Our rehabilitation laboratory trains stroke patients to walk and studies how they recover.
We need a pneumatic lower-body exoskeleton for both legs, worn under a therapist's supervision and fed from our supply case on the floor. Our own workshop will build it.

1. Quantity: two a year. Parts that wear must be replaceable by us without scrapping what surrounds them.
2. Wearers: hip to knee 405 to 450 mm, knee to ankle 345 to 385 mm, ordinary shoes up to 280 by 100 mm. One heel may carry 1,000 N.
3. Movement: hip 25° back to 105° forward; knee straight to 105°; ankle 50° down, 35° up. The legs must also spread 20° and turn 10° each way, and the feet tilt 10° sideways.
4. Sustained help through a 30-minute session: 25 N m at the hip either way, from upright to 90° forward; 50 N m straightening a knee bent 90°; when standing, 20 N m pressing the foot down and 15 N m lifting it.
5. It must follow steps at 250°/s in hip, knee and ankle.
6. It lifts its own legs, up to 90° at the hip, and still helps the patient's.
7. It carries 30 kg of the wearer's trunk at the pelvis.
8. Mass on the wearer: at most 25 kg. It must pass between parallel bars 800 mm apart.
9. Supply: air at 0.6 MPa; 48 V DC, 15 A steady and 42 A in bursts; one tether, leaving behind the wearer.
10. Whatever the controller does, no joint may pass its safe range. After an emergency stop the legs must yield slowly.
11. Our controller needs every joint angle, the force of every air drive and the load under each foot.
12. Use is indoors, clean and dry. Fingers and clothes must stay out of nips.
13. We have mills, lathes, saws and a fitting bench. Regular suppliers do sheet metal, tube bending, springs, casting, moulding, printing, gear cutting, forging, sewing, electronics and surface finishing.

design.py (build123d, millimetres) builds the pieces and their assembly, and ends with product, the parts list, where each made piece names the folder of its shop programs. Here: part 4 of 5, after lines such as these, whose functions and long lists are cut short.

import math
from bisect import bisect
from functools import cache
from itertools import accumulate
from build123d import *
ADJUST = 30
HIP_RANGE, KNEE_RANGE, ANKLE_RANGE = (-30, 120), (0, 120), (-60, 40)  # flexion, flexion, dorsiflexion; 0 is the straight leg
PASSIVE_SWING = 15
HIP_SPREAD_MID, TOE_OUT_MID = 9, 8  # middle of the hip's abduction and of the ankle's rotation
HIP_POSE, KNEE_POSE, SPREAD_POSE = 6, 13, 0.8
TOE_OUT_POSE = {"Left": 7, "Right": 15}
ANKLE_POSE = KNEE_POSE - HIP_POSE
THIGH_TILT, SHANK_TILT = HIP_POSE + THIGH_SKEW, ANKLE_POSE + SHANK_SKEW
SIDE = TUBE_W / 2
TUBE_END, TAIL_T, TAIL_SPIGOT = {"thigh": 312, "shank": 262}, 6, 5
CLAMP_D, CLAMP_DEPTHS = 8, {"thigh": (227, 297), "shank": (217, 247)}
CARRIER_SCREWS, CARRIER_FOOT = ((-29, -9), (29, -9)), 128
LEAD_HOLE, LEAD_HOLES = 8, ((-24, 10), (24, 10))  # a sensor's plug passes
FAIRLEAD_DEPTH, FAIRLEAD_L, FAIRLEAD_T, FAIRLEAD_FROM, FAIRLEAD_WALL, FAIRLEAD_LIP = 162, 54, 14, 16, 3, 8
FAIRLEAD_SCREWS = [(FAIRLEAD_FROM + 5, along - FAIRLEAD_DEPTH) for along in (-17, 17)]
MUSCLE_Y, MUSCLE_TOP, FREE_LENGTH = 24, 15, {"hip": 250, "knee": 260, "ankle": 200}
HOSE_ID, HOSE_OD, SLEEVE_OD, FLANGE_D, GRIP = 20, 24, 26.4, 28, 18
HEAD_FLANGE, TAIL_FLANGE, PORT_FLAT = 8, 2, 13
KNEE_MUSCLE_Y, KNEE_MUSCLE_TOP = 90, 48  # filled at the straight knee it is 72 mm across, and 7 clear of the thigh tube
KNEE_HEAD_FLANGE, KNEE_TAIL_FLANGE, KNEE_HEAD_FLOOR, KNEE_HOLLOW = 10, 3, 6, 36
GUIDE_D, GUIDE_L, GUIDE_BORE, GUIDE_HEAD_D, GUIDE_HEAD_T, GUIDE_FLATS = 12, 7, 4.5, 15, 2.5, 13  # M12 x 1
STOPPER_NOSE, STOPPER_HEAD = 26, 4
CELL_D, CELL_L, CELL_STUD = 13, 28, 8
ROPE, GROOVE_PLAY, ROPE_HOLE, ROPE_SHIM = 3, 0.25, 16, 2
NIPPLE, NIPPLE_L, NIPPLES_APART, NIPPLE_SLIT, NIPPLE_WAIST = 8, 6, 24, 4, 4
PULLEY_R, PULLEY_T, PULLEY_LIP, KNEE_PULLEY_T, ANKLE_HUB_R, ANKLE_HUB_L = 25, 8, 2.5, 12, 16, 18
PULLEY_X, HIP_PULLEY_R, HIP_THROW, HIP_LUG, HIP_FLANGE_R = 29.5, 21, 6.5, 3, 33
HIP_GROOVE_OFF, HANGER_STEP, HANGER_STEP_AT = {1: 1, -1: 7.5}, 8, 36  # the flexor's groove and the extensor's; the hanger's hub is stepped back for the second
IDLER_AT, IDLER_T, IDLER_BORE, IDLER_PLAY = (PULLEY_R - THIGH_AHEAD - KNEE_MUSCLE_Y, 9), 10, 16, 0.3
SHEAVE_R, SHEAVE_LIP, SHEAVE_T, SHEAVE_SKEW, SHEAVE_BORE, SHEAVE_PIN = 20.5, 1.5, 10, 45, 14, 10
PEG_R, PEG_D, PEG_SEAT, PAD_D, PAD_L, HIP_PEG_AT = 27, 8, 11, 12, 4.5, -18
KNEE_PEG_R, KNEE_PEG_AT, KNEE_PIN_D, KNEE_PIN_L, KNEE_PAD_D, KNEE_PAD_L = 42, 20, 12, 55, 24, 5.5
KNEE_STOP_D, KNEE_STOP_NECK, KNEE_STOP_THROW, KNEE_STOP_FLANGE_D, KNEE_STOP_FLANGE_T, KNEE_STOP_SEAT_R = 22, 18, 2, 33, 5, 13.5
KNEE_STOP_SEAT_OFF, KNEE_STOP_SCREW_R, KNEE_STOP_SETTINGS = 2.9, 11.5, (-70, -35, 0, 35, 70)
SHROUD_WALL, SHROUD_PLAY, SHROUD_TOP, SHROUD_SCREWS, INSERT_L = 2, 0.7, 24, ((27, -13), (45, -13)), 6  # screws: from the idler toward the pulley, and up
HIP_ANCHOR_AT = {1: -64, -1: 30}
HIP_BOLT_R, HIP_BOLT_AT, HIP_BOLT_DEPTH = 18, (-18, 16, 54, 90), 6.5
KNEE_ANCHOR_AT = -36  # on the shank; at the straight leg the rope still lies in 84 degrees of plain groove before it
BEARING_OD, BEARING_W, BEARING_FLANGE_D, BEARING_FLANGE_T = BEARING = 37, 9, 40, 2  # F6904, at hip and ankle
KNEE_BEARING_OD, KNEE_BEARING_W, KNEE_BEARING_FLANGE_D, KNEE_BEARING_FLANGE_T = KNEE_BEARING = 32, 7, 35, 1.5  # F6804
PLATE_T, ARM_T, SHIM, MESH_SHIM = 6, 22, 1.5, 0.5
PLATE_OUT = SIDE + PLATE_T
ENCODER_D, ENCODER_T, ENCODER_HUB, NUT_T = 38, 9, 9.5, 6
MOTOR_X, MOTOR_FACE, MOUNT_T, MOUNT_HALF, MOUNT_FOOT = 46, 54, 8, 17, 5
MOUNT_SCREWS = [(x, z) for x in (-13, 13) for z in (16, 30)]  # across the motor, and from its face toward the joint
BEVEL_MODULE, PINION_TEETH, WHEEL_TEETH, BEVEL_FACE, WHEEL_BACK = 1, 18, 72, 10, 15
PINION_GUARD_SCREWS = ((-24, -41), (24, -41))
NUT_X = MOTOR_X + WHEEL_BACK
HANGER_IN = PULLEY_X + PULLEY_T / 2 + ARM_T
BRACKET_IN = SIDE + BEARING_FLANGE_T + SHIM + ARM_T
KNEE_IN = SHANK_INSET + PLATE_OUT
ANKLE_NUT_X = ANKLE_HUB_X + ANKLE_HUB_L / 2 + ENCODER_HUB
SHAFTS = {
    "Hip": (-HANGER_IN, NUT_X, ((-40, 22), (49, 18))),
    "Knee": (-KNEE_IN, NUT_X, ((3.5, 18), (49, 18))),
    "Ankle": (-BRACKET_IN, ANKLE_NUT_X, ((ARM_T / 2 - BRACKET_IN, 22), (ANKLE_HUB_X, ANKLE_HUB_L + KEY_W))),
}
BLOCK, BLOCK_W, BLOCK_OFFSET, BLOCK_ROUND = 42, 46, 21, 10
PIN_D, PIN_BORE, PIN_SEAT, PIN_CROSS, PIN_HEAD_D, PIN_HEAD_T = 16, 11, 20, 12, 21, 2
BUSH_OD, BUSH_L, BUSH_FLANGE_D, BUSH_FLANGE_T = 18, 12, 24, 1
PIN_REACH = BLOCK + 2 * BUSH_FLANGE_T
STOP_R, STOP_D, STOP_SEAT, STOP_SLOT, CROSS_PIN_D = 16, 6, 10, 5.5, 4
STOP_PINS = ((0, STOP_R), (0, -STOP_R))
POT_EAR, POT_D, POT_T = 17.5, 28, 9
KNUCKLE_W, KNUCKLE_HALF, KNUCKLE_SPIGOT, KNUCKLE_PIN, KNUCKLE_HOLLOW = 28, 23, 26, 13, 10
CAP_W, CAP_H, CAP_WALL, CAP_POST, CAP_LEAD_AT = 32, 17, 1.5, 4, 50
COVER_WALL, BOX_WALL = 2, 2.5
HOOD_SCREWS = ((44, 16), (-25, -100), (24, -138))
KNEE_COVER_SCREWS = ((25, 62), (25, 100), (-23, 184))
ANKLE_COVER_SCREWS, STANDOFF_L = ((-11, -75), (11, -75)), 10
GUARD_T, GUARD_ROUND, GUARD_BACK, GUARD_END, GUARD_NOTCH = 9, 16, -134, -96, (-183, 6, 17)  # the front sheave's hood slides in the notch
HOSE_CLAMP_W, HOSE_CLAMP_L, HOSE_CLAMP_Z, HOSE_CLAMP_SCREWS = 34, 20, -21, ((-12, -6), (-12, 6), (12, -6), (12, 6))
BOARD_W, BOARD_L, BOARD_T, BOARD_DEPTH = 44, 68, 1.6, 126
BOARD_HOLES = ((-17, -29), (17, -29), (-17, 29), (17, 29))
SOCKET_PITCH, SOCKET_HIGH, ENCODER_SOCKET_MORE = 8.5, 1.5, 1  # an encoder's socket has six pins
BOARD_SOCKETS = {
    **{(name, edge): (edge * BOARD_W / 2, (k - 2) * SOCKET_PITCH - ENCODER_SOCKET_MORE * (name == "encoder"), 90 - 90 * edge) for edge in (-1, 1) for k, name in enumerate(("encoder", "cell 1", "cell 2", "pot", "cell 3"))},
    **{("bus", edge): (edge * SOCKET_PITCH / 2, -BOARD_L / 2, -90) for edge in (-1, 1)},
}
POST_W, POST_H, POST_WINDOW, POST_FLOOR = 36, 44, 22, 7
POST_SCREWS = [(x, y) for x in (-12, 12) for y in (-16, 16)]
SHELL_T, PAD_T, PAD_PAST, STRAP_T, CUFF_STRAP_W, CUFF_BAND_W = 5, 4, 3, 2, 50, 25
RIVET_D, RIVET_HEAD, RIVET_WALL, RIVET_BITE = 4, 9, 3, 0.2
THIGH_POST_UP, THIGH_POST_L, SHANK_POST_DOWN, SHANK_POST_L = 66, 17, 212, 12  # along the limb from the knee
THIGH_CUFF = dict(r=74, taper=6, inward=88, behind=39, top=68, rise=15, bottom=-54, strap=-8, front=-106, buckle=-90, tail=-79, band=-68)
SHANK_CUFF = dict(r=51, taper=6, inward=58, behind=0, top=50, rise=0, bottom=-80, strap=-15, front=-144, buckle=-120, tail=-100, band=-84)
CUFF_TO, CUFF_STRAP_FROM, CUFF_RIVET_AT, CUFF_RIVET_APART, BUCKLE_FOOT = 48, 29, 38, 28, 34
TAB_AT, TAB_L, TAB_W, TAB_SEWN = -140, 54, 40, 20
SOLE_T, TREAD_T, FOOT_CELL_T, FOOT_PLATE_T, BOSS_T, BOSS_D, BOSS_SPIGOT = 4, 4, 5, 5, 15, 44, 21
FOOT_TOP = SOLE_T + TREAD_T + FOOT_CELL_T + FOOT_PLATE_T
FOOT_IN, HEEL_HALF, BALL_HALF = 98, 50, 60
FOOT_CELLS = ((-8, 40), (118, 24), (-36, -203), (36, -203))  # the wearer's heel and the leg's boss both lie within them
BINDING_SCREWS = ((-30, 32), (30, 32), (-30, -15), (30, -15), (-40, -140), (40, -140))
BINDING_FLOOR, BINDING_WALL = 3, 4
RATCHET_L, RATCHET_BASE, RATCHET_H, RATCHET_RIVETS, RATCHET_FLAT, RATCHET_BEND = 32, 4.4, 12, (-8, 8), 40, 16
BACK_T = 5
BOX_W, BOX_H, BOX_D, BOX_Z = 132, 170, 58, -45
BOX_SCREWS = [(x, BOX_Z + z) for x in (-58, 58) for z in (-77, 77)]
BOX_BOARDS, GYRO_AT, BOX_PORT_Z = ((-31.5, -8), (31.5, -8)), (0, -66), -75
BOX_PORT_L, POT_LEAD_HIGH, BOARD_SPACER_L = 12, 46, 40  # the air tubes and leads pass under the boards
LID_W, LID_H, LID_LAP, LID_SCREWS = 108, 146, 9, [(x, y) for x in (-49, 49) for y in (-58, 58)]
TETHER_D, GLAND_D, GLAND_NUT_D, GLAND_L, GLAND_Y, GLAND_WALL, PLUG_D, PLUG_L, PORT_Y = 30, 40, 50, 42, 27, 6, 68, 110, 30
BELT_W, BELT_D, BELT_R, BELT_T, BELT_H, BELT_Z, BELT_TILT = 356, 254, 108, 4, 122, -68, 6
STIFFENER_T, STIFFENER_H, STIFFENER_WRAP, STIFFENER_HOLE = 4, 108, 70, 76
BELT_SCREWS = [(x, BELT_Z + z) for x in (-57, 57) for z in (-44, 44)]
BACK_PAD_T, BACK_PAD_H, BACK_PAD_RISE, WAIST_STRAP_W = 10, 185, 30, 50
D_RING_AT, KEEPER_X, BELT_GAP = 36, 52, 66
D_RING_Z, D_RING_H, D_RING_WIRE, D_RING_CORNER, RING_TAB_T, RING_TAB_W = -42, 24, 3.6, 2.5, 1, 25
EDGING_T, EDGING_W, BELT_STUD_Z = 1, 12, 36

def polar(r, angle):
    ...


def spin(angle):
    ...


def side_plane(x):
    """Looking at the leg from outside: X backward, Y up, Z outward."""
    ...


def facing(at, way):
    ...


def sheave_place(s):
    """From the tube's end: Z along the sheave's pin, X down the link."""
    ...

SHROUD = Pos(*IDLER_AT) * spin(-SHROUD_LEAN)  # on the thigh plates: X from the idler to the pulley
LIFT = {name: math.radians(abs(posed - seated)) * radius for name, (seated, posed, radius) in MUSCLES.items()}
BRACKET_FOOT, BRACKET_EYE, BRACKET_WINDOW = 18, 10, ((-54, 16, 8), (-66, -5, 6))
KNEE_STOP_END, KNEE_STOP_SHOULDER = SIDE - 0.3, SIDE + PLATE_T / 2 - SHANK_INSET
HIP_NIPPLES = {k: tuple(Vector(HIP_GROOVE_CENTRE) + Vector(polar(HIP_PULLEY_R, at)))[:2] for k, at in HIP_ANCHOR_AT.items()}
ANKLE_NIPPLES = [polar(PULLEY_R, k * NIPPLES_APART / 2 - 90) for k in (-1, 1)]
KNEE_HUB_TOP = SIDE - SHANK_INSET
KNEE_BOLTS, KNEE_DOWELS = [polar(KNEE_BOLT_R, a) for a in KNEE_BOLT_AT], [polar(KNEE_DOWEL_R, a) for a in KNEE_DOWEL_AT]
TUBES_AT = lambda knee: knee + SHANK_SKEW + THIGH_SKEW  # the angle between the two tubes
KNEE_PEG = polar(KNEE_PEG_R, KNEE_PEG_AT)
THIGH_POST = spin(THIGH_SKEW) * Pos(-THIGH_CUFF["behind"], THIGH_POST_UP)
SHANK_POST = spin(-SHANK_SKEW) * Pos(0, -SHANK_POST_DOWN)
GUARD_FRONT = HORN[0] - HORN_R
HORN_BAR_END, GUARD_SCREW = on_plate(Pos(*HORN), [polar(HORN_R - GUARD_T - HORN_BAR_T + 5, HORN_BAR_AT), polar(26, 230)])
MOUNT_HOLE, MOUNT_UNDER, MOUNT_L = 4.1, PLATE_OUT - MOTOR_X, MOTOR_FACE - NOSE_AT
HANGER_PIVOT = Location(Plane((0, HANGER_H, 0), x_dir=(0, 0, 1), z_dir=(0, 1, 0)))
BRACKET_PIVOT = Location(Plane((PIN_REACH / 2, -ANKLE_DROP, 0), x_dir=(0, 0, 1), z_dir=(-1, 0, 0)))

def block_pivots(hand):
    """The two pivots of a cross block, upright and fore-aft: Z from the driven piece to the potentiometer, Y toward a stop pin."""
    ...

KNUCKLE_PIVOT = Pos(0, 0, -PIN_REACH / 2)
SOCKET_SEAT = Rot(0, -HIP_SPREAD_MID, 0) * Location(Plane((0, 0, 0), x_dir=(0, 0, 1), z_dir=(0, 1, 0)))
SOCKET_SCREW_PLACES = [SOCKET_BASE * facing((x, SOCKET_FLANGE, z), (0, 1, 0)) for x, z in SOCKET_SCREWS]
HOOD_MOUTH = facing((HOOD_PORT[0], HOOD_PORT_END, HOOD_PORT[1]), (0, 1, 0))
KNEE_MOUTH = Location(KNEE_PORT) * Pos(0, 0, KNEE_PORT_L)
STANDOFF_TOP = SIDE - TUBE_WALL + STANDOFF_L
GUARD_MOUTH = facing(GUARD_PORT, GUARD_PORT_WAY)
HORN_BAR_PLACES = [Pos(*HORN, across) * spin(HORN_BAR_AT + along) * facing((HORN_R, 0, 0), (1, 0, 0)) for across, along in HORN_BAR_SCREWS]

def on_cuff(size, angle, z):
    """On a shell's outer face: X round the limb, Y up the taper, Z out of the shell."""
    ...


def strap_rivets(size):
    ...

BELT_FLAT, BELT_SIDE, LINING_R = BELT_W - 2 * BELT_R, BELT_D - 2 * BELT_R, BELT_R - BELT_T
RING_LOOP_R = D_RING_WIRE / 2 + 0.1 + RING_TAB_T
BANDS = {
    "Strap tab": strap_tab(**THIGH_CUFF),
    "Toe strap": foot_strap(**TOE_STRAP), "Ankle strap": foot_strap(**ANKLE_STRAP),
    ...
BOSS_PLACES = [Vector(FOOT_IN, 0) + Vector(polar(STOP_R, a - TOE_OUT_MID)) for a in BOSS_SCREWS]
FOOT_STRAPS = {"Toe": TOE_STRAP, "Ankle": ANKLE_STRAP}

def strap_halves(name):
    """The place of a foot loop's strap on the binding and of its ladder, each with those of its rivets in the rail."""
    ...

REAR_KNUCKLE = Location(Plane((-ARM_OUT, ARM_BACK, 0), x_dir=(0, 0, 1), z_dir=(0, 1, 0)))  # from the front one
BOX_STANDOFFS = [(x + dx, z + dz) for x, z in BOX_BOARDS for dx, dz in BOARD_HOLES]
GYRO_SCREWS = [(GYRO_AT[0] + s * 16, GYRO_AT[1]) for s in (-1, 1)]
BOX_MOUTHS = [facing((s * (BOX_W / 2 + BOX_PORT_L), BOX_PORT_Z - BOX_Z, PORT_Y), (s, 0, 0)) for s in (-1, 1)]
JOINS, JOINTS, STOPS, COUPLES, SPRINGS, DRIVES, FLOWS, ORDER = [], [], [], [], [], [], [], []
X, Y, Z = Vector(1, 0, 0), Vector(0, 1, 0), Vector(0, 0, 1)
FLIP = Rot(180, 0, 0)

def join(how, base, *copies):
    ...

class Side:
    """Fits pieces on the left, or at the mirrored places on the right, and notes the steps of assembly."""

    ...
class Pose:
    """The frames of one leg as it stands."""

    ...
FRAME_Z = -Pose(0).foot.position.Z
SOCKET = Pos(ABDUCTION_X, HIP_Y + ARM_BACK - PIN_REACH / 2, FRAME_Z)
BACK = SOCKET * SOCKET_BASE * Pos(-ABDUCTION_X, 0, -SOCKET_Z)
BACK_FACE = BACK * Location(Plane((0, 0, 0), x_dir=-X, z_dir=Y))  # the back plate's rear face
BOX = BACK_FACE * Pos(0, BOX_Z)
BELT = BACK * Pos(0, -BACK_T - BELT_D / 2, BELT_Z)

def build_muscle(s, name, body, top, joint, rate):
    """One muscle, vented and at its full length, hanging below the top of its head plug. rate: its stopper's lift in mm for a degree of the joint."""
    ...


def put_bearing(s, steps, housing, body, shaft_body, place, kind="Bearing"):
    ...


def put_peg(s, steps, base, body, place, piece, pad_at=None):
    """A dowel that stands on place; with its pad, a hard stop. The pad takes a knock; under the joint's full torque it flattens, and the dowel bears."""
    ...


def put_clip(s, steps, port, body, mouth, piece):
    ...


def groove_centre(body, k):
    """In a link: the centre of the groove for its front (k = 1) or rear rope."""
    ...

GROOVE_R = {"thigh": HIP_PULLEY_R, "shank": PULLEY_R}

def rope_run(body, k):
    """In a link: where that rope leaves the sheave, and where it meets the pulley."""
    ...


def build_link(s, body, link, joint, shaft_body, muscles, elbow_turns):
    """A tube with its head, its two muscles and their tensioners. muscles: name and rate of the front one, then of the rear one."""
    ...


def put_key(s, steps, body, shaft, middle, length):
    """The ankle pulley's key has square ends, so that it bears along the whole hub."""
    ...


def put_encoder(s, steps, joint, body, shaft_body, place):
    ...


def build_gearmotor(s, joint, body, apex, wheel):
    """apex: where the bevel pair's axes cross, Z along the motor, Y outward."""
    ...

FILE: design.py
def put_drive(s, steps, joint, body, shaft_body, shaft, gearmotor, ratio, guard=None):
    """Motor, bevel wheel and lock nut on the outer end of a joint's shaft. The backlash is set by choice of the wheel's shim, and by sliding the pinion."""
    unit, face, motor, pinion = gearmotor
    s.put(steps, "Mesh shim", shaft_body, shaft * Pos(0, 0, PLATE_OUT + ENCODER_T))
    s.step(steps, unit, face, Y, 50)
    s.put_all(steps, "Cap screw M4x10", body, [face * facing((x, MOUNT_UNDER + MOUNT_FOOT, z), Y) for x, z in MOUNT_SCREWS])
    if guard:
        s.put(steps, "Pinion guard", body, guard)
        s.put_all(steps, "Button screw M3x8", body, [guard * Pos(*at, BOX_WALL) for at in PINION_GUARD_SCREWS])
    put_key(s, steps, shaft_body, shaft, *SHAFTS[joint.capitalize()][2][1])
    wheel = s.put(steps, "Bevel wheel", shaft_body, shaft * Pos(0, 0, MOTOR_X))
    s.put(steps, "Lock nut", shaft_body, shaft * Pos(0, 0, NUT_X))
    COUPLES.append({"follows": s(joint + " pinion"), "drive": s(joint), "ratio": ratio, "between": [pinion, wheel]})
    return motor


def put_bushes(s, steps, block, body, pivot):
    for end in (Pos(0, 0, BUSH_FLANGE_T) * FLIP, Pos(0, 0, BUSH_FLANGE_T + BLOCK)):
        join("press", block, s.put(steps, "Flanged bush", body, pivot * end))


def build_cross_block(s, body, place, hand):
    steps, unit = s.group(body)
    block = s.put(steps, "Cross block A" if hand * s.sign > 0 else "Cross block B", body, place)
    for pivot in block_pivots(hand):
        put_bushes(s, steps, block, body, place * pivot)
    return unit, block


def build_hip_block(s, place):
    """A pelvis tube with its two knuckles. It reaches round the belt, and swings with the leg when that is spread."""
    body, knuckles = "hip block", []
    steps, unit = s.group(body)
    tube = s.put(steps, "Pelvis tube", body, place * Pos(0, KNUCKLE_HALF), about="XY")
    for end in (place, place * REAR_KNUCKLE):
        knuckles.append(knuckle := s.put(steps, "Hip knuckle", body, end, -Y))
        join("glue", tube, knuckle)
        join("press", knuckle, s.put(steps, "Dowel 5x24", body, end * facing((-12, KNUCKLE_HALF + KNUCKLE_PIN, 0), X)))
        put_bushes(s, steps, knuckle, body, end * KNUCKLE_PIVOT)
    return unit, *knuckles


def put_stop_pins(s, steps, base, body, seat):
    pins = s.put_all(steps, "Hard dowel 6x16", body, [seat * Pos(x, y, -STOP_SEAT) for x, y in STOP_PINS], travel=14)
    join("press", base, *pins)
    return pins[0]


def put_pivot(s, steps, base, body, block_body, seat, on_block, way_out=14, capped=False):
    """The pin, its cross pin and its potentiometer, once the block stands on the seat. A medium retaining compound keeps the seat from fretting."""
    join("glue", base, s.put(steps, "Pivot pin", body, seat, travel=PIN_REACH + PIN_SEAT + 4, about="XZ"))
    join("press", base, s.put(steps, "Spring pin", body, seat * Pos(0, 0, -PIN_CROSS) * Rot(0, 90, 0) * Pos(0, 0, -ARM_T / 2)))
    top = Pos(0, 0, BUSH_FLANGE_T + BLOCK)
    s.step(steps, [s.fit("Potentiometer", block_body, on_block * top), s.fit("Potentiometer rotor", body, seat * top, "XZ")], seat, travel=way_out)
    if capped:
        s.put(steps, "Knuckle cap", block_body, on_block * top)
    s.put_all(steps, f"Button screw M3x{8 + capped * CAP_POST}", block_body, [on_block * top * Pos(0, k * POT_EAR, 2 + capped * CAP_POST) for k in (-1, 1)], travel=way_out + capped * CAP_H)


def passive_joint(s, name, on, moves, place, way, middle, pin, block):
    """Nothing holds it but the wearer's limb, which is its load; the wearer lifts the foot to turn it."""
    joint = s.joint(name, "hinge", on, moves, place, way, (middle - PASSIVE_SWING, middle + PASSIVE_SWING), holds_by="load", after=s.foot_raised)
    STOPS.extend({"joint": joint, "at": middle + k * PASSIVE_SWING, "between": [pin, block]} for k in (-1, 1))


def length_setting(s, steps, name, on, moves, link, tube_body, plates, away):
    """Four class 10.9 bolts in the plates' slots, at 25 N m, hold 3 kN each by friction; the knee muscle's 3 kN asks 1.9 kN of the thigh's.
    A spanner reaches all of them with covers and cuffs on. plates are those on the link's -x and +x sides."""
    depths = CLAMP_DEPTHS[tube_body]
    places = [[link * facing((k * PLATE_OUT, 0, -depth), X * k) for depth in depths] for k in (-1, 1)]
    washers = [s.put_all(steps, "Washer M8", tube_body, side) for side in places]
    screws = [s.put_all(steps, "Clamp screw", tube_body, [place * Pos(0, 0, 1.6) for place in side]) for side in places]
    joint = s.joint(name, "slide", on, moves, link * Pos(0, 0, -depths[0]), away, (-ADJUST, ADJUST), holds_by=[washers[0][0], plates[0]], after=s.foot_raised)
    STOPS.extend({"joint": joint, "at": at, "between": [screw, plates[0]]} for at, screw in zip((ADJUST, -ADJUST), screws[0]))


def put_rivet(s, steps, body, place, strap=None):
    """Pressed shut, it squeezes a strap, or holds a buckle's foot, against its shell. place lies on the outside."""
    stem = s.put(steps, "Rivet stem", body, place * Pos(0, 0, -STRAP_T - RIVET_WALL), -Z, 12)
    cap = s.put(steps, "Rivet cap", body, place * Pos(0, 0, -RIVET_BITE * bool(strap)), travel=12)
    join("press", stem, cap)
    if strap:
        join("clamp", cap, strap)  # a riveted joint


def build_cuff(s, limb, body, post_at, post_l, size):
    """Returns what puts the cuff on its plate; post_at lies on the plate's inner face, with z up the limb."""
    centre, along = post_at * Pos(-post_l - size["inward"], size["behind"], 0), post_at * side_plane(0) * Rot(0, 180, 0)

    def put_cuff(steps):
        s.put(steps, limb + " cuff post", body, along, travel=20)
        shell = s.put(steps, f"{s.name} {limb.lower()} cuff", body, centre, -X, 20)
        seats = [along * Pos(x, y, post_l + POST_FLOOR) for x, y in POST_SCREWS]
        s.put_all(steps, "Washer M5", body, seats)
        s.put_all(steps, f"Button screw M5x{post_l + POST_FLOOR + 6}", body, [seat * Pos(0, 0, 1) for seat in seats], travel=post_l + 35)
        join("glue", shell, s.put(steps, limb + " cuff band", body, centre * spin(size["band"]), X, 10, "XZ"))
        pad, strap = (s.fit(f"{s.name} {limb.lower()} {layer}", body, centre) for layer in ("pad", "strap"))
        steps.append({"put": [strap], "in_place": "wound"})
        for place in strap_rivets(size):
            put_rivet(s, steps, body, centre * place * Pos(0, 0, STRAP_T))
        buckle_at = centre * on_cuff(size, size["buckle"], size["strap"])
        buckle = s.put(steps, "Cuff buckle", body, buckle_at, travel=20)
        join("clamp", buckle, strap)
        for k in (-1, 1):
            put_rivet(s, steps, body, buckle_at * Pos(0, k * BUCKLE_FOOT, STRAP_T))
        if limb == "Thigh":
            tab_at = centre * on_cuff(size, TAB_AT + TAB_SEWN / 2, size["strap"]) * (spin(TAB_AT + TAB_SEWN / 2) * side_plane(size["r"])).inverse()
            join("sew", strap, s.put(steps, "Strap tab", body, tab_at, Vector(polar(1, TAB_AT)), 20, "XY"))
        s.step(steps, [pad], centre, Vector(polar(1, (size["front"] + CUFF_TO) / 2 + 180)), 30)
        join("glue", shell, pad)
    return put_cuff


def build_foot(s, p):
    foot, seat = p.foot, p.foot * Pos(FOOT_IN, 0, FOOT_TOP + BOSS_T) * spin(-TOE_OUT_MID)
    block_unit, block = build_cross_block(s, "ankle block", p.ankle_block, -1)
    steps, unit = s.group("foot")
    s.put(steps, "Foot plate", "foot", foot * Pos(0, 0, FOOT_TOP - FOOT_PLATE_T / 2), about="XY")
    boss = s.put(steps, "Foot boss", "foot", seat)
    s.put_all(steps, "Button screw M5x12", "foot", [foot * Pos(at.X, at.Y, FOOT_TOP - FOOT_PLATE_T) * FLIP for at in BOSS_PLACES])
    s.put_all(steps, "Foot force cell", "foot", [foot * Pos(x, y, SOLE_T + TREAD_T) for x, y in FOOT_CELLS], -Z)
    tread = s.put(steps, "Tread plate", "foot", foot * Pos(0, 0, SOLE_T + TREAD_T / 2), -Z, about="XY")
    # At 1.5 N m each screw preloads its 5 kN cell with 1.9 kN, which is zeroed; the cell then reads both push and pull
    s.put_all(steps, "Button screw M4x14", "foot", [foot * Pos(x, y, SOLE_T) * FLIP for x, y in FOOT_CELLS])
    join("glue", tread, s.put(steps, "Sole", "foot", foot * Pos(0, 0, SOLE_T / 2), -Z, about="XY"))
    pin = put_stop_pins(s, steps, boss, "foot", seat)
    s.step(steps, block_unit, seat)
    put_pivot(s, steps, boss, "foot", "ankle block", seat, p.ankle_block * block_pivots(-1)[0])
    passive_joint(s, "ankle rotation", "ankle block", "foot", seat, Z, TOE_OUT_MID - TOE_OUT_POSE[s.name], pin, block)
    return unit, block


def build_binding(s, binding):
    """Each loop is a strap with a ratchet buckle, and a toothed ladder that is drawn through it, 3 mm a click and some 30 mm each way."""
    loops = []
    for name in FOOT_STRAPS:
        (half, rivets), ladder = strap_halves(name)
        band, (steps, unit) = BANDS[name + " strap"], s.group(name.lower() + " strap")
        strap = s.put(steps, name + " strap", "foot", binding * half, about="XY")
        seat = binding * half * band.places()[-2] * Pos(RATCHET_L / 2 + 1, 0) * Rot(90, 0, 0)
        s.put(steps, name + " buckle", "foot", seat, travel=20, about="XZ")
        for x in RATCHET_RIVETS:
            put_rivet(s, steps, "foot", seat * Pos(x, 0, -STRAP_T) * FLIP, strap)
        s.put(steps, name + " buckle lever", "foot", seat, travel=20, about="XZ")  # it is swung open for the riveting
        loops.append((name, unit, strap, half, rivets, ladder))
    steps, unit = s.group("binding")
    s.put(steps, "Binding", "foot", binding)
    for name, strap_unit, strap, half, rivets, (other_half, other_rivets) in loops:
        s.step(steps, strap_unit, binding * half, Y, 60)
        ladder = s.fit(name + " ladder", "foot", binding * other_half, "XY")
        steps.append({"put": [ladder], "in_place": "threaded"})
        for band, places in ((strap, rivets), (ladder, other_rivets)):
            for place in places:
                put_rivet(s, steps, "foot", binding * place, band)
    return unit


def build_knee(s, p):
    """Thigh plates and shank plates, interleaved on the knee's shaft with its pulley, encoder and motor. The stop pin and the idler's pin lie in both thigh plates."""
    upper, lower, shaft = "knee fork", "knee horn", p.knee_shaft * side_plane(0) * spin(KNEE_ANCHOR_AT - 90)
    mid, idler_at, horn = SIDE + PLATE_T / 2, p.knee * side_plane(0) * Pos(*IDLER_AT), p.horn * side_plane(0)
    steps, idler_unit = s.group("knee idler")
    idler = s.put(steps, "Knee idler", "knee idler", idler_at)
    join("press", idler, s.put(steps, "Idler bearing", "knee idler", idler_at * Pos(0, 0, -IDLER_T / 2)))
    s.joint("knee idler", "hinge", upper, "knee idler", idler_at, Z)  # its rope turns it
    steps, inner_unit = s.group("inner knee plate")
    thigh_inner = s.put(steps, "Thigh inner plate", upper, p.knee * side_plane(-mid), about="XY")
    put_bearing(s, steps, thigh_inner, upper, lower, p.knee * side_plane(-SIDE), "Knee bearing")
    pins = [put_peg(s, steps, thigh_inner, upper, p.knee * side_plane(-KNEE_PIN_L / 2) * Pos(*at), "Hard dowel 12x55") for at in (KNEE_PEG, IDLER_AT)]
    on_pin = p.knee * side_plane(0) * spin(KNEE_PEG_AT) * Pos(KNEE_PEG_R, 0)
    stop = s.put(steps, "Knee stop", upper, on_pin * Pos(KNEE_STOP_THROW, 0), travel=60, about="XZ")
    join("glue", stop, s.put(steps, "Knee stop pad", upper, on_pin * Pos(KNEE_STOP_THROW, 0, KNEE_STOP_SHOULDER)))
    s.put(steps, "Button screw M3x10", upper, on_pin * Pos(-KNEE_STOP_SCREW_R, 0, -PLATE_OUT) * FLIP)
    s.put(steps, "Idler spacer", upper, idler_at * Pos(0, 0, -SIDE), travel=60)
    s.step(steps, idler_unit, idler_at)
    s.put(steps, "Idler spacer", upper, idler_at * Pos(0, 0, IDLER_T / 2 + IDLER_PLAY))
    steps, outer_unit = s.group("outer knee plate")
    thigh_outer = s.put(steps, "Thigh outer plate", upper, p.knee * side_plane(mid), about="XY")
    put_bearing(s, steps, thigh_outer, upper, lower, p.knee * side_plane(SIDE) * FLIP, "Knee bearing")
    join("press", thigh_outer, *pins)
    steps, pulley_unit = s.group("knee pulley")
    shank_outer = s.put(steps, "Shank outer plate", lower, p.horn * side_plane(mid), about="XY")
    STOPS.extend({"joint": s("knee"), "at": end - KNEE_POSE, "between": [shank_outer, stop]} for end in KNEE_RANGE)
    pulley = s.put(steps, "Knee pulley", lower, shaft, -Z)
    s.put_all(steps, "Cap screw M4x25", lower, [shaft * Pos(x, y, -KNEE_PULLEY_T / 2) * FLIP for x, y in KNEE_BOLTS])
    dowels = s.put_all(steps, "Hard dowel 6x16", lower, [shaft * Pos(x, y, KNEE_HUB_TOP + PLATE_T - 16) for x, y in KNEE_DOWELS])
    for base in (pulley, shank_outer):
        join("press", base, *dowels)
    s.put(steps, "Knee rope nipple", lower, shaft * Pos(0, PULLEY_R, -KNEE_PULLEY_T / 2), -Z)
    gearmotor = build_gearmotor(s, "knee", upper, p.knee * Location(Plane(X * MOTOR_X, x_dir=-Y, z_dir=Z)), shaft * Pos(0, 0, MOTOR_X))
    steps, guard_unit = s.group("knee guard")
    guard = s.put(steps, f"{s.name} knee guard", lower, horn)
    s.put(steps, "Horn bar", lower, horn, X - Y, 60, "XY")
    for place in HORN_BAR_PLACES:
        s.put(steps, "Tapping screw 2.9x16", lower, horn * place)
    clamp = p.horn * Location(Plane((0, GUARD_FRONT + GUARD_T, HOSE_CLAMP_Z), x_dir=X, z_dir=-Y))
    s.put(steps, "Hose clamp", lower, clamp, -Z, 70)
    s.put_all(steps, "Tapping screw 2.9x16", lower, [clamp * Pos(x, y, GUARD_T) for x, y in HOSE_CLAMP_SCREWS])
    put_clip(s, steps, guard, lower, horn * GUARD_MOUTH, "Knee sleeve clip")
    steps, shroud_unit = s.group("rope guard")
    shroud_at = p.knee * side_plane(0) * SHROUD
    shroud = s.put(steps, f"{s.name} rope guard", upper, shroud_at)
    join("press", shroud, *s.put_all(steps, "Insert", upper, [shroud_at * Pos(x, y, -SIDE) * FLIP for x, y in SHROUD_SCREWS]))
    steps, unit = s.group("knee")
    s.put(steps, "Knee shaft", lower, shaft)
    shank_inner = s.put(steps, "Shank inner plate", lower, p.horn * side_plane(-mid), travel=120, about="XY")
    s.put(steps, "Knee shim ring", lower, shaft * Pos(0, 0, PLATE_T - KNEE_IN), travel=120)
    s.step(steps, inner_unit, shaft, travel=120)
    s.put(steps, "Knee spacer", lower, shaft * Pos(0, 0, KNEE_BEARING_FLANGE_T - SIDE), travel=120)
    put_key(s, steps, lower, shaft, *SHAFTS["Knee"][2][0])
    s.step(steps, pulley_unit, shaft, travel=120)
    s.put(steps, "Shim ring", lower, shaft * Pos(0, 0, KNEE_HUB_TOP + PLATE_T), travel=80)
    s.step(steps, outer_unit, shaft, travel=80)
    s.step(steps, shroud_unit, shroud_at, -X, 160)
    s.put_all(steps, "Button screw M3x12", upper, [shroud_at * Pos(x, y, -PLATE_OUT) * FLIP for x, y in SHROUD_SCREWS])
    put_encoder(s, steps, "Knee", upper, lower, p.knee * side_plane(PLATE_OUT))
    motor = put_drive(s, steps, "knee", upper, lower, shaft, gearmotor, -WHEEL_TEETH / PINION_TEETH)
    s.step(steps, guard_unit, p.horn, -Y, 90)
    for k in (-1, 1):
        s.put(steps, "Tapping screw 2.9x16", lower, p.horn * facing((k * (PLATE_OUT + COVER_WALL), *HORN_BAR_END), X * k))
    s.put(steps, "Button screw M3x8", lower, p.horn * facing((-PLATE_OUT - COVER_WALL, *GUARD_SCREW), -X))
    return unit, (thigh_outer, thigh_inner), (shank_inner, shank_outer), motor


def build_thigh(s, p):
    rate, shaft = math.radians(HIP_PULLEY_R), p.hanger * side_plane(0)
    steps, hanger_unit = s.group("hanger")
    s.put(steps, "Hip shaft", "hanger", shaft)
    put_key(s, steps, "hanger", shaft, *SHAFTS["Hip"][2][0])
    hanger = s.put(steps, f"{s.name} hip hanger", "hanger", shaft * Pos(0, 0, ARM_T / 2 - HANGER_IN), travel=130)
    s.put(steps, f"{s.name} hip pulley", "hanger", shaft * Pos(0, 0, -PULLEY_X), travel=130)
    seats = [shaft * Pos(*polar(HIP_BOLT_R, a), -HANGER_IN) * FLIP for a in HIP_BOLT_AT]
    s.put_all(steps, "Washer M5", "hanger", seats)
    s.put_all(steps, "Button screw M5x20", "hanger", [seat * Pos(0, 0, 1) for seat in seats])
    for k, (x, y) in HIP_NIPPLES.items():
        s.put(steps, "Rope nipple", "hanger", shaft * Pos(x, y, -PULLEY_X - HIP_GROOVE_OFF[k] - NIPPLE_L / 2), Z * k)
    s.put(steps, "Shim ring", "hanger", shaft * Pos(0, 0, PULLEY_T / 2 - PULLEY_X), travel=130)
    gearmotor = build_gearmotor(s, "hip", "thigh", p.thigh * Location(Plane(X * MOTOR_X, x_dir=Y, z_dir=-Z)), shaft * Pos(0, 0, MOTOR_X))
    knee_muscle = build_muscle(s, "knee extensor", "thigh", p.thigh * Pos(0, -KNEE_MUSCLE_Y, -KNEE_MUSCLE_TOP), "knee", -math.radians(PULLEY_R))
    steps, unit, head, muscles = build_link(s, "thigh", p.thigh_link, "hip", "hanger", [("hip flexor", -rate), ("hip extensor", rate)], (180, 0))
    put_peg(s, steps, head, "thigh", p.thigh * facing((PEG_SEAT - SIDE, *polar(PEG_R, HIP_PEG_AT)), -X), "Hard dowel 8x16", PEG_SEAT)
    for k in (-1, 1):
        put_peg(s, steps, head, "thigh", p.thigh * facing((PLATE_OUT - 16, k * PEG_R, 0), X), "Hard dowel 8x16")
    carrier = s.put(steps, "Hip carrier", "thigh", p.thigh * side_plane(SIDE + PLATE_T / 2), about="XY")
    join("press", carrier, *s.put_all(steps, "Grommet", "thigh", [p.thigh * side_plane(PLATE_OUT) * Pos(*at) for at in LEAD_HOLES]))
    steps.append(steps.pop(next(k for k, step in enumerate(steps) if step["put"][0].startswith("Air elbow"))))
    s.put_all(steps, "Cap screw M4x12", "thigh", [p.thigh * side_plane(PLATE_OUT) * Pos(*at) for at in CARRIER_SCREWS])
    s.put(steps, "Tapping screw 3.5x13", "thigh", p.thigh * side_plane(PLATE_OUT) * Pos(0, -CARRIER_FOOT))
    s.step(steps, hanger_unit, shaft, -Z, 130)
    s.put(steps, "Hip shim ring", "hanger", shaft * Pos(0, 0, SIDE + BEARING_FLANGE_T), travel=60)
    put_encoder(s, steps, "Hip", "thigh", "hanger", p.thigh * side_plane(PLATE_OUT))
    motor = put_drive(s, steps, "hip", "thigh", "hanger", shaft, gearmotor, WHEEL_TEETH / PINION_TEETH, p.thigh * side_plane(PLATE_OUT))
    s.put(steps, "Rope fairlead", "thigh", p.thigh_link * Pos(0, 0, -FAIRLEAD_DEPTH), X, about="XY")
    s.put_all(steps, "Button screw M3x10", "thigh", [p.thigh_link * side_plane(SIDE + FAIRLEAD_T) * Pos(*at) for at in FAIRLEAD_SCREWS])
    return unit, hanger, motor, muscles, knee_muscle


def build_shank(s, p):
    rate, shaft = math.radians(PULLEY_R), p.bracket * side_plane(0)
    seat = shaft * Pos(0, 0, ARM_T / 2 - BRACKET_IN) * BRACKET_PIVOT
    steps, bracket_unit = s.group("ankle bracket")
    s.put(steps, "Ankle shaft", "ankle bracket", shaft)
    put_key(s, steps, "ankle bracket", shaft, *SHAFTS["Ankle"][2][0])
    bracket = s.put(steps, "Ankle bracket", "ankle bracket", shaft * Pos(0, 0, ARM_T / 2 - BRACKET_IN), travel=110, about="XY")
    s.put(steps, "Shim ring", "ankle bracket", shaft * Pos(0, 0, ARM_T - BRACKET_IN), travel=110)
    pin = put_stop_pins(s, steps, bracket, "ankle bracket", seat)
    steps, unit, head, muscles = build_link(s, "shank", p.shank_link, "ankle", "ankle bracket", [("dorsiflexor", rate), ("plantarflexor", -rate)], (-90, -90))
    for k in (-1, 1):
        put_peg(s, steps, head, "shank", p.shank * facing((PEG_SEAT - SIDE, k * PEG_R, 0), -X), "Hard dowel 8x20", 20 - PAD_L - 0.5)
    s.step(steps, bracket_unit, shaft, -Z, 110)
    s.put(steps, "Shim ring", "ankle bracket", shaft * Pos(0, 0, SIDE + BEARING_FLANGE_T))
    put_key(s, steps, "ankle bracket", shaft, *SHAFTS["Ankle"][2][1])
    s.put(steps, "Ankle pulley", "ankle bracket", shaft * Pos(0, 0, PULLEY_X))
    s.put_all(steps, "Rope nipple", "ankle bracket", [shaft * Pos(x, y, PULLEY_X - NIPPLE_L / 2) for x, y in ANKLE_NIPPLES])
    put_encoder(s, steps, "Ankle", "shank", "ankle bracket", p.shank * side_plane(ANKLE_NUT_X - ENCODER_T))
    s.put(steps, "Lock nut", "ankle bracket", shaft * Pos(0, 0, ANKLE_NUT_X))
    board = p.shank_link * side_plane(STANDOFF_TOP) * Pos(0, -BOARD_DEPTH)
    s.put(steps, "Sensor board", "shank", board)
    s.put_all(steps, "Cap screw M3x6", "shank", [board * Pos(x, y, BOARD_T) for x, y in BOARD_HOLES[:2]])
    s.put(steps, "Board housing", "shank", p.shank_link, X, about="XZ")
    s.put_all(steps, "Cap screw M3x10", "shank", [board * Pos(x, y, BOARD_T + 3) for x, y in BOARD_HOLES[2:]])
    s.put(steps, "Ankle cover", "shank", p.shank_link, X, about="XZ")
    s.put_all(steps, "Cap screw M3x8", "shank", [p.shank_link * side_plane(STANDOFF_TOP + 3) * Pos(*at) for at in ANKLE_COVER_SCREWS])
    return unit, bracket, pin, seat, muscles

def build_leg(s, p, socket, socket_pin, socket_seat):
    """Returns what hangs the finished leg on the pelvis."""
    knee_unit, thigh_plates, shank_plates, knee_motor = build_knee(s, p)
    thigh_unit, hanger, hip_motor, hip_muscles, knee_muscle = build_thigh(s, p)
    shank_unit, bracket, bracket_pin, bracket_seat, ankle_muscles = build_shank(s, p)
    foot_unit, ankle_block = build_foot(s, p)
    binding_unit = build_binding(s, p.foot * Pos(0, 0, FOOT_TOP))
    hip_block_unit, front_knuckle, rear_knuckle = build_hip_block(s, p.hip_block)
    steps, unit = s.group("leg")
    s.step(steps, knee_unit, p.knee)
    s.step(steps, thigh_unit, p.thigh, travel=180)
    length_setting(s, steps, "thigh length", "thigh", "knee fork", p.thigh_link, "thigh", thigh_plates, -Z)
    s.step(steps, shank_unit, p.shank, -Z, 300)
    length_setting(s, steps, "shank length", "knee horn", "shank", p.shank_link, "shank", shank_plates, Z)
    s.step(steps, knee_muscle[0], p.thigh, -Y, 90)
    s.put(steps, "Cap screw M6x16", "thigh", p.thigh * Pos(0, -KNEE_MUSCLE_Y, CELL_L - KNEE_MUSCLE_TOP + BRACKET_EYE))
    s.step(steps, foot_unit, bracket_seat, travel=160)
    put_pivot(s, steps, bracket, "ankle bracket", "ankle block", bracket_seat, p.ankle_block * block_pivots(-1)[1], 260)
    s.step(steps, binding_unit, p.foot, -X, 140)
    s.put_all(steps, "Countersunk screw M4x8", "foot", [p.foot * Pos(x, y, FOOT_TOP + BINDING_FLOOR) for x, y in BINDING_SCREWS], travel=110)
    hanger_seat = p.hanger * side_plane(ARM_T / 2 - HANGER_IN) * HANGER_PIVOT
    hanger_pin = put_stop_pins(s, steps, hanger, "hanger", hanger_seat)
    s.step(steps, hip_block_unit, hanger_seat)
    put_pivot(s, steps, hanger, "hanger", "hip block", hanger_seat, p.hip_block * KNUCKLE_PIVOT, capped=True)
    put_clip(s, steps, s.put(steps, f"{s.name} hip cover", "thigh", p.thigh, X, 110), "thigh", p.thigh * HOOD_MOUTH, "Hip sleeve clip")
    s.put_all(steps, "Cap screw M3x8", "thigh", [p.thigh * side_plane(PLATE_OUT + 3) * Pos(*at) for at in HOOD_SCREWS], travel=60)
    put_clip(s, steps, s.put(steps, f"{s.name} knee cover", "knee fork", p.knee, X, 60), "knee fork", p.knee * KNEE_MOUTH, "Knee sleeve clip")
    s.put_all(steps, "Cap screw M3x8", "knee fork", [p.knee * side_plane(PLATE_OUT + 3) * Pos(*at) for at in KNEE_COVER_SCREWS], travel=60)
    build_cuff(s, "Thigh", "knee fork", p.knee * side_plane(-PLATE_OUT) * THIGH_POST * side_plane(0).inverse(), THIGH_POST_L, THIGH_CUFF)(steps)
    build_cuff(s, "Shank", "knee horn", p.horn * side_plane(-PLATE_OUT) * SHANK_POST * side_plane(0).inverse(), SHANK_POST_L, SHANK_CUFF)(steps)

    passive_joint(s, "hip abduction", "pelvis", "hip block", p.pelvis, -Y, HIP_SPREAD_MID - SPREAD_POSE, socket_pin, rear_knuckle)
    passive_joint(s, "hip rotation", "hip block", "hanger", hanger_seat, Z, 0, hanger_pin, front_knuckle)
    passive_joint(s, "ankle abduction", "ankle bracket", "ankle block", bracket_seat, -Z, -SPREAD_POSE, bracket_pin, ankle_block)
    s.joint("hip", "hinge", "hanger", "thigh", p.thigh, X, (HIP_POSE - HIP_RANGE[1], HIP_POSE - HIP_RANGE[0]))
    s.joint("knee", "hinge", "knee fork", "knee horn", p.knee, X, [a - KNEE_POSE for a in KNEE_RANGE])
    s.joint("ankle", "hinge", "shank", "ankle bracket", p.shank, -X, [a - ANKLE_POSE for a in ANKLE_RANGE])
    # At its full length a 20 mm muscle pulls 1500 N on 0.6 MPa. The knee's pulls 3000 N on 0.3 MPa. The hip's 150 degrees take 55 mm of a 62 mm stroke. Torque in N m:
    #   hip flexor 22 at 30 degrees back, 21 standing and at 30 forward, 20 at 45, 13 at 90, 5 at 120
    #   hip extensor 22 at 120 forward, 21 at 90, 20 at 45, 17 at 20, 13 standing, 5 at 30 back; either gives 17.6 on average
    #   knee extensor 75 at 120 degrees, 45 at 60, 15 straight; gravity and the motor bend the knee
    #   each ankle muscle 37 at its full length; standing, the plantarflexor 24 and the dorsiflexor 18
    # The hip's motor (0.12 N m at 15,800 rpm, limited to 0.245 in bursts, geared 264:1 at 68%) adds 21 N m, or 44 in bursts, either way at any angle:
    #   flexing, the hip gives 42 N m for good at 30 degrees, 41 at 45 and 34 at 90, and 65, 64 and 57 in bursts.
    # The knee's (0.09 N m, limited to 0.55 in bursts, geared 56:1) adds 3.5 N m, or 22 in bursts.
    for joint, by, rated, peak, speed in (("hip", hip_muscles[0][1:], 17, 22, 400), ("hip", hip_motor, 21, 44, 355), ("knee", knee_motor, 3.5, 22, 700),
                                          ("knee", knee_muscle[1:], 45, 75, 300), ("ankle", ankle_muscles[1][1:], 21, 37.5, 400)):
        DRIVES.append({"joint": s(joint), "by": list(by), "rated": rated, "peak": peak, "speed": speed, "brake": False})

    def hang(steps):
        s.step(steps, unit, socket_seat, travel=400)
        put_pivot(s, steps, socket, "pelvis", "hip block", socket_seat, p.hip_block * REAR_KNUCKLE * KNUCKLE_PIVOT)
    return hang


def build_socket(s):
    seat, (steps, unit) = SOCKET * SOCKET_SEAT, s.group("frame socket")
    socket = s.put(steps, f"{s.name} frame socket", "pelvis", SOCKET)
    return unit, socket, put_stop_pins(s, steps, socket, "pelvis", seat), seat


def build_d_ring(s):
    bar = BELT * Pos(BELT_FLAT / 2, -BELT_SIDE / 2, D_RING_Z) * spin(D_RING_AT) * Location(Plane((0, 0.1 - BELT_R - RING_LOOP_R, 0), x_dir=X, z_dir=-Y))
    steps, unit = s.group("belt ring")
    ring_ = s.put(steps, "D-ring", "pelvis", bar)
    tab = s.fit("Ring tab", "pelvis", bar * Location(Plane((0, 0, 0), x_dir=-Y, z_dir=-X)), "XY")
    steps.append({"put": [tab], "in_place": "threaded"})
    join("linked", tab, ring_)
    return unit, tab, bar


def build():
    sides = [Side("Left"), Side("Right")]
    poses = [Pose(TOE_OUT_POSE[s.name], FRAME_Z) for s in sides]
    sockets = [build_socket(s) for s in sides]
    legs = [build_leg(s, p, *socket[1:]) for s, p, socket in zip(sides, poses, sockets)]
    mid, steps, front = sides[0], [], BELT * Location(Plane((0, -BELT_D / 2, 0), x_dir=X, z_dir=-Y))

    rings = [build_d_ring(s) for s in sides]
    belt_steps, belt_unit = mid.group("belt")
    belt = mid.put(belt_steps, "Belt", "pelvis", BELT)
    join("sew", belt, mid.put(belt_steps, "Belt tongue", "pelvis", front * Pos(0, 0, -BELT_T) * FLIP))  # at one end; the other opens
    buckle = mid.put(belt_steps, "Waist buckle", "pelvis", front)
    for s, (ring_unit, tab, bar) in zip(sides, rings):
        strap = s.fit("Waist strap", "pelvis", BELT, "XY")
        belt_steps.append({"put": [strap], "in_place": "threaded"})
        join("clamp", buckle, strap)
        join("sew", strap, belt, s.put(belt_steps, "Belt keeper", "pelvis", front * Pos(KEEPER_X, 0, STRAP_T)))
        for k in (-1, 1):
            join("sew", belt, s.put(belt_steps, "Belt edging", "pelvis", BELT * Pos(0, 0, k * (BELT_H - EDGING_W) / 2), Z * k, 20, "XY"))
        s.step(belt_steps, ring_unit, bar)
        join("sew", belt, tab)
    for place in BANDS["Belt"].hole_places()[:2]:
        mid.put(belt_steps, "Washer M5", "pelvis", BELT * place * Pos(0, 0, -BELT_T) * FLIP, travel=12)
        put_rivet(mid, belt_steps, "pelvis", BELT * place, belt)
    box_steps, box_unit = mid.group("junction box")
    box = mid.put(box_steps, "Junction box", "pelvis", BOX)
    mid.put(box_steps, "Tether gland", "pelvis", TETHER_PORT)
    mid.put(box_steps, "Socket nut", "pelvis", TETHER_PORT * Pos(0, 0, -GLAND_WALL) * FLIP, travel=14)
    for mouth in BOX_MOUTHS:
        put_clip(mid, box_steps, box, "pelvis", BOX * mouth, "Hip sleeve clip")

    mid.put(steps, "Back plate", "pelvis", BACK_FACE * Pos(0, 0, -BACK_T / 2))
    for s, (unit, *_) in zip(sides, sockets):
        s.step(steps, unit, BACK, Y)
        s.put_all(steps, "Cap screw M5x12", "pelvis", [SOCKET * place for place in SOCKET_SCREW_PLACES])
    mid.put(steps, "Gyro", "pelvis", BACK_FACE * Pos(*GYRO_AT))
    mid.put_all(steps, "Cap screw M3x8", "pelvis", [BACK_FACE * Pos(x, y, 3) for x, y in GYRO_SCREWS])
    mid.put_all(steps, "Board spacer", "pelvis", [BACK_FACE * Pos(*at) for at in BOX_STANDOFFS])
    mid.put_all(steps, "Sensor board", "pelvis", [BACK_FACE * Pos(x, y, BOARD_SPACER_L) for x, y in BOX_BOARDS])
    mid.put_all(steps, "Cap screw M3x6", "pelvis", [BACK_FACE * Pos(x, y, BOARD_SPACER_L + BOARD_T) for x, y in BOX_STANDOFFS])
    mid.step(steps, box_unit, BOX, travel=70)
    mid.put_all(steps, "Cap screw M3x8", "pelvis", [BACK_FACE * Pos(x, y, 4) for x, y in BOX_SCREWS], travel=70)
    mid.put(steps, "Box lid", "pelvis", BOX * Pos(0, 0, BOX_D))
    mid.put_all(steps, "Tapping screw 2.9x13", "pelvis", [BOX * Pos(x, y, BOX_D + BOX_WALL) for x, y in LID_SCREWS])
    for hang in legs:
        hang(steps)
    mid.step(steps, belt_unit, BELT, travel=160)
    stiffener = mid.put(steps, "Belt stiffener", "pelvis", BELT, -Y, 60)
    inside = [BACK_FACE * Pos(x, y, -BACK_T - BELT_T - STIFFENER_T) * FLIP for x, y in BELT_SCREWS]
    mid.put_all(steps, "Washer M5", "pelvis", inside)
    mid.put_all(steps, "Button screw M5x14", "pelvis", [place * Pos(0, 0, 1) for place in inside])
    join("glue", belt, stiffener)
    join("glue", stiffener, mid.put(steps, "Back pad", "pelvis", BELT * Pos(0, 0, BACK_PAD_RISE), -Y, 30))
    mid.put(steps, "Tether plug", "pelvis", TETHER_END, Y)
    ORDER.extend(steps)
    return sides, poses


TETHER_PORT = BOX * facing((0, -BOX_H / 2, GLAND_Y), -Y)
TETHER_END = Pos(-630, 760, PLUG_D / 2) * spin(28) * Rot(90, 0, 0)  # the plug for the valve case, which is a cabinet of its own and is left out


# ---- Ropes, air tubes and leads. A corner is (body, point)
# Each line that crosses a length setting is cut 30 mm longer than drawn, and the spare lies in its covers

AIR, KNEE_AIR, WIRE, LEAD, CORE, BUS, SCREENED = 6, 8, 2, 1.5, 0.9, 3, 2.5
RUBBER, BLACK_TUBE, RED_TUBE, CREAM = "black rubber", "#18181a plastic", "#b4202a plastic", "#e8dfc0 plastic"
BLACK_ROPE, WHITE_ROPE = "#202022 fabric", "#e4e4e0 fabric"


def corners(body, frame, *points):
    return [(body, (frame * Pos(*point)).position) for point in points]


def station(body, frame, point, way):
    at = (frame * Pos(*point)).position
    return body, at, ((frame * Pos(*point) * Pos(*way)).position - at).normalized()


def rounded(path, bend=60):
    """Stations along a path of corners, each rounded as widely as its neighbours allow, up to bend."""
    legs = [b[1] - a[1] for a, b in zip(path, path[1:])]
    ways = [leg.normalized() for leg in legs]
    halves = [0, *(math.tan(math.radians(a.get_angle(b)) / 2) for a, b in zip(ways, ways[1:])), 0]
    room = [leg.length / max(a + b, 1e-6) for leg, a, b in zip(legs, halves, halves[1:])]
    stations = [(*path[0], ways[0])]
    for k, (body, at) in enumerate(path[1:-1]):
        r, half, before, after = min(bend, room[k], room[k + 1]), halves[k + 1], ways[k], ways[k + 1]
        middle = [(body, at + (after - before).normalized() * r * (math.hypot(1, half) - 1), (before + after).normalized())] if half > 0.45 else []
        stations += [(body, at - before * r * half, before), *middle, (body, at + after * r * half, after)]
    stations.append((*path[-1], ways[-1]))
    return [a for a, b in zip(stations, stations[1:]) if (b[1] - a[1]).length > 0.3] + stations[-1:]


def backward(stations):
    return [(body, at, -way) for body, at, way in stations[::-1]]


def onward(stations, reach, path, bend=60):
    """Goes straight on for reach, and then along a path of corners."""
    body, at, way = stations[-1]
    return stations + rounded([(body, at), (body, at + way * reach), *path], bend)[1:]


def beside(stations, offset):
    """A line in a bundle: offset is its place beside the last station."""
    line, before = [], stations[-1][2]
    for body, at, way in stations[::-1]:
        offset -= (before + way) * (offset.dot(way) / (1 + before.dot(way)))
        line.insert(0, (body, at + offset, way))
        before = way
    return line


def twin(finish, stations):
    """A sensor's supply and its signal side by side, as two thin leads."""
    across = stations[-1][2].cross(Vector(1, 1, 1)).normalized() * CORE / 2
    return [(CORE, finish, beside(stations, across * k)) for k in (-1, 1)]


def wrap(body, wheel, r, start, end):
    """Stations round a wheel whose axis is Z, between two angles."""
    steps = math.ceil(abs(end - start) / 40)
    return [station(body, wheel * spin(start + (end - start) * k / steps), (r, 0, 0), (0, end - start, 0)) for k in range(1, steps + 1)]


def socket_corners(body, board, name, edge, reach):
    x, y, way = BOARD_SOCKETS[name, edge]
    return corners(body, board * Pos(x, y, BOARD_T + SOCKET_HIGH) * spin(way), (0, 0, 0), (reach, 0, 0))


def ropes(p):
    """Each runs from its stopper, round a sheave, to the nipple in its joint's pulley."""
    head = lambda name, joint, above: LIFT[name] + STOPPER_NOSE + STOPPER_HEAD + GUIDE_L - above - FREE_LENGTH[joint] - 2 * GRIP
    for body, joint, link, wheel_body, names in (("thigh", "hip", p.thigh_link, "hanger", ("hip flexor", "hip extensor")),
                                                 ("shank", "ankle", p.shank_link, "ankle bracket", ("dorsiflexor", "plantarflexor"))):
        for k, name in zip((1, -1), names):
            anchor = 180 - HIP_ANCHOR_AT[k] - THIGH_TILT if joint == "hip" else 90 - SHANK_TILT - k * NIPPLES_APART / 2
            sheave, (leaves, arrives) = link * Pos(0, 0, -TUBE_END[body]) * sheave_place(k), rope_run(body, k)
            run = [station(body, link, tuple(leaves + (arrives - leaves) * part), tuple(arrives - leaves)) for part in (0.06, 1)]
            yield BLACK_ROPE, [station(name + " stopper", link, (0, k * MUSCLE_Y, head(name, joint, MUSCLE_TOP + HEAD_FLANGE + TAIL_FLANGE - ROPE_SHIM)), (0, 0, -1)), station(body, link, (0, k * MUSCLE_Y, leaves.Z), (0, 0, -1)),
                         *wrap(body, sheave, SHEAVE_R, k * 90, -k * 90), *run, *wrap(wheel_body, link * Pos(groove_centre(body, k)) * side_plane(0), GROOVE_R[body], 90 - k * 90, anchor)]
    pulley, across = p.knee * side_plane(0), 90 + math.degrees(math.atan2(IDLER_AT[1], IDLER_AT[0]))
    idler, anchor = pulley * Pos(*IDLER_AT), 360 + KNEE_ANCHOR_AT + TUBES_AT(KNEE_POSE)
    yield WHITE_ROPE, [station("knee extensor stopper", p.thigh, (0, -KNEE_MUSCLE_Y, head("knee extensor", "knee", KNEE_MUSCLE_TOP + KNEE_HEAD_FLANGE + KNEE_TAIL_FLANGE - ADJUST)), (0, 0, -1)),
                      *wrap("knee fork", idler, PULLEY_R, 179, 180), *wrap("knee fork", idler, PULLEY_R, 180, across), *wrap("knee fork", pulley, PULLEY_R, across - 1, across), *wrap("knee horn", pulley, PULLEY_R, across, anchor)]
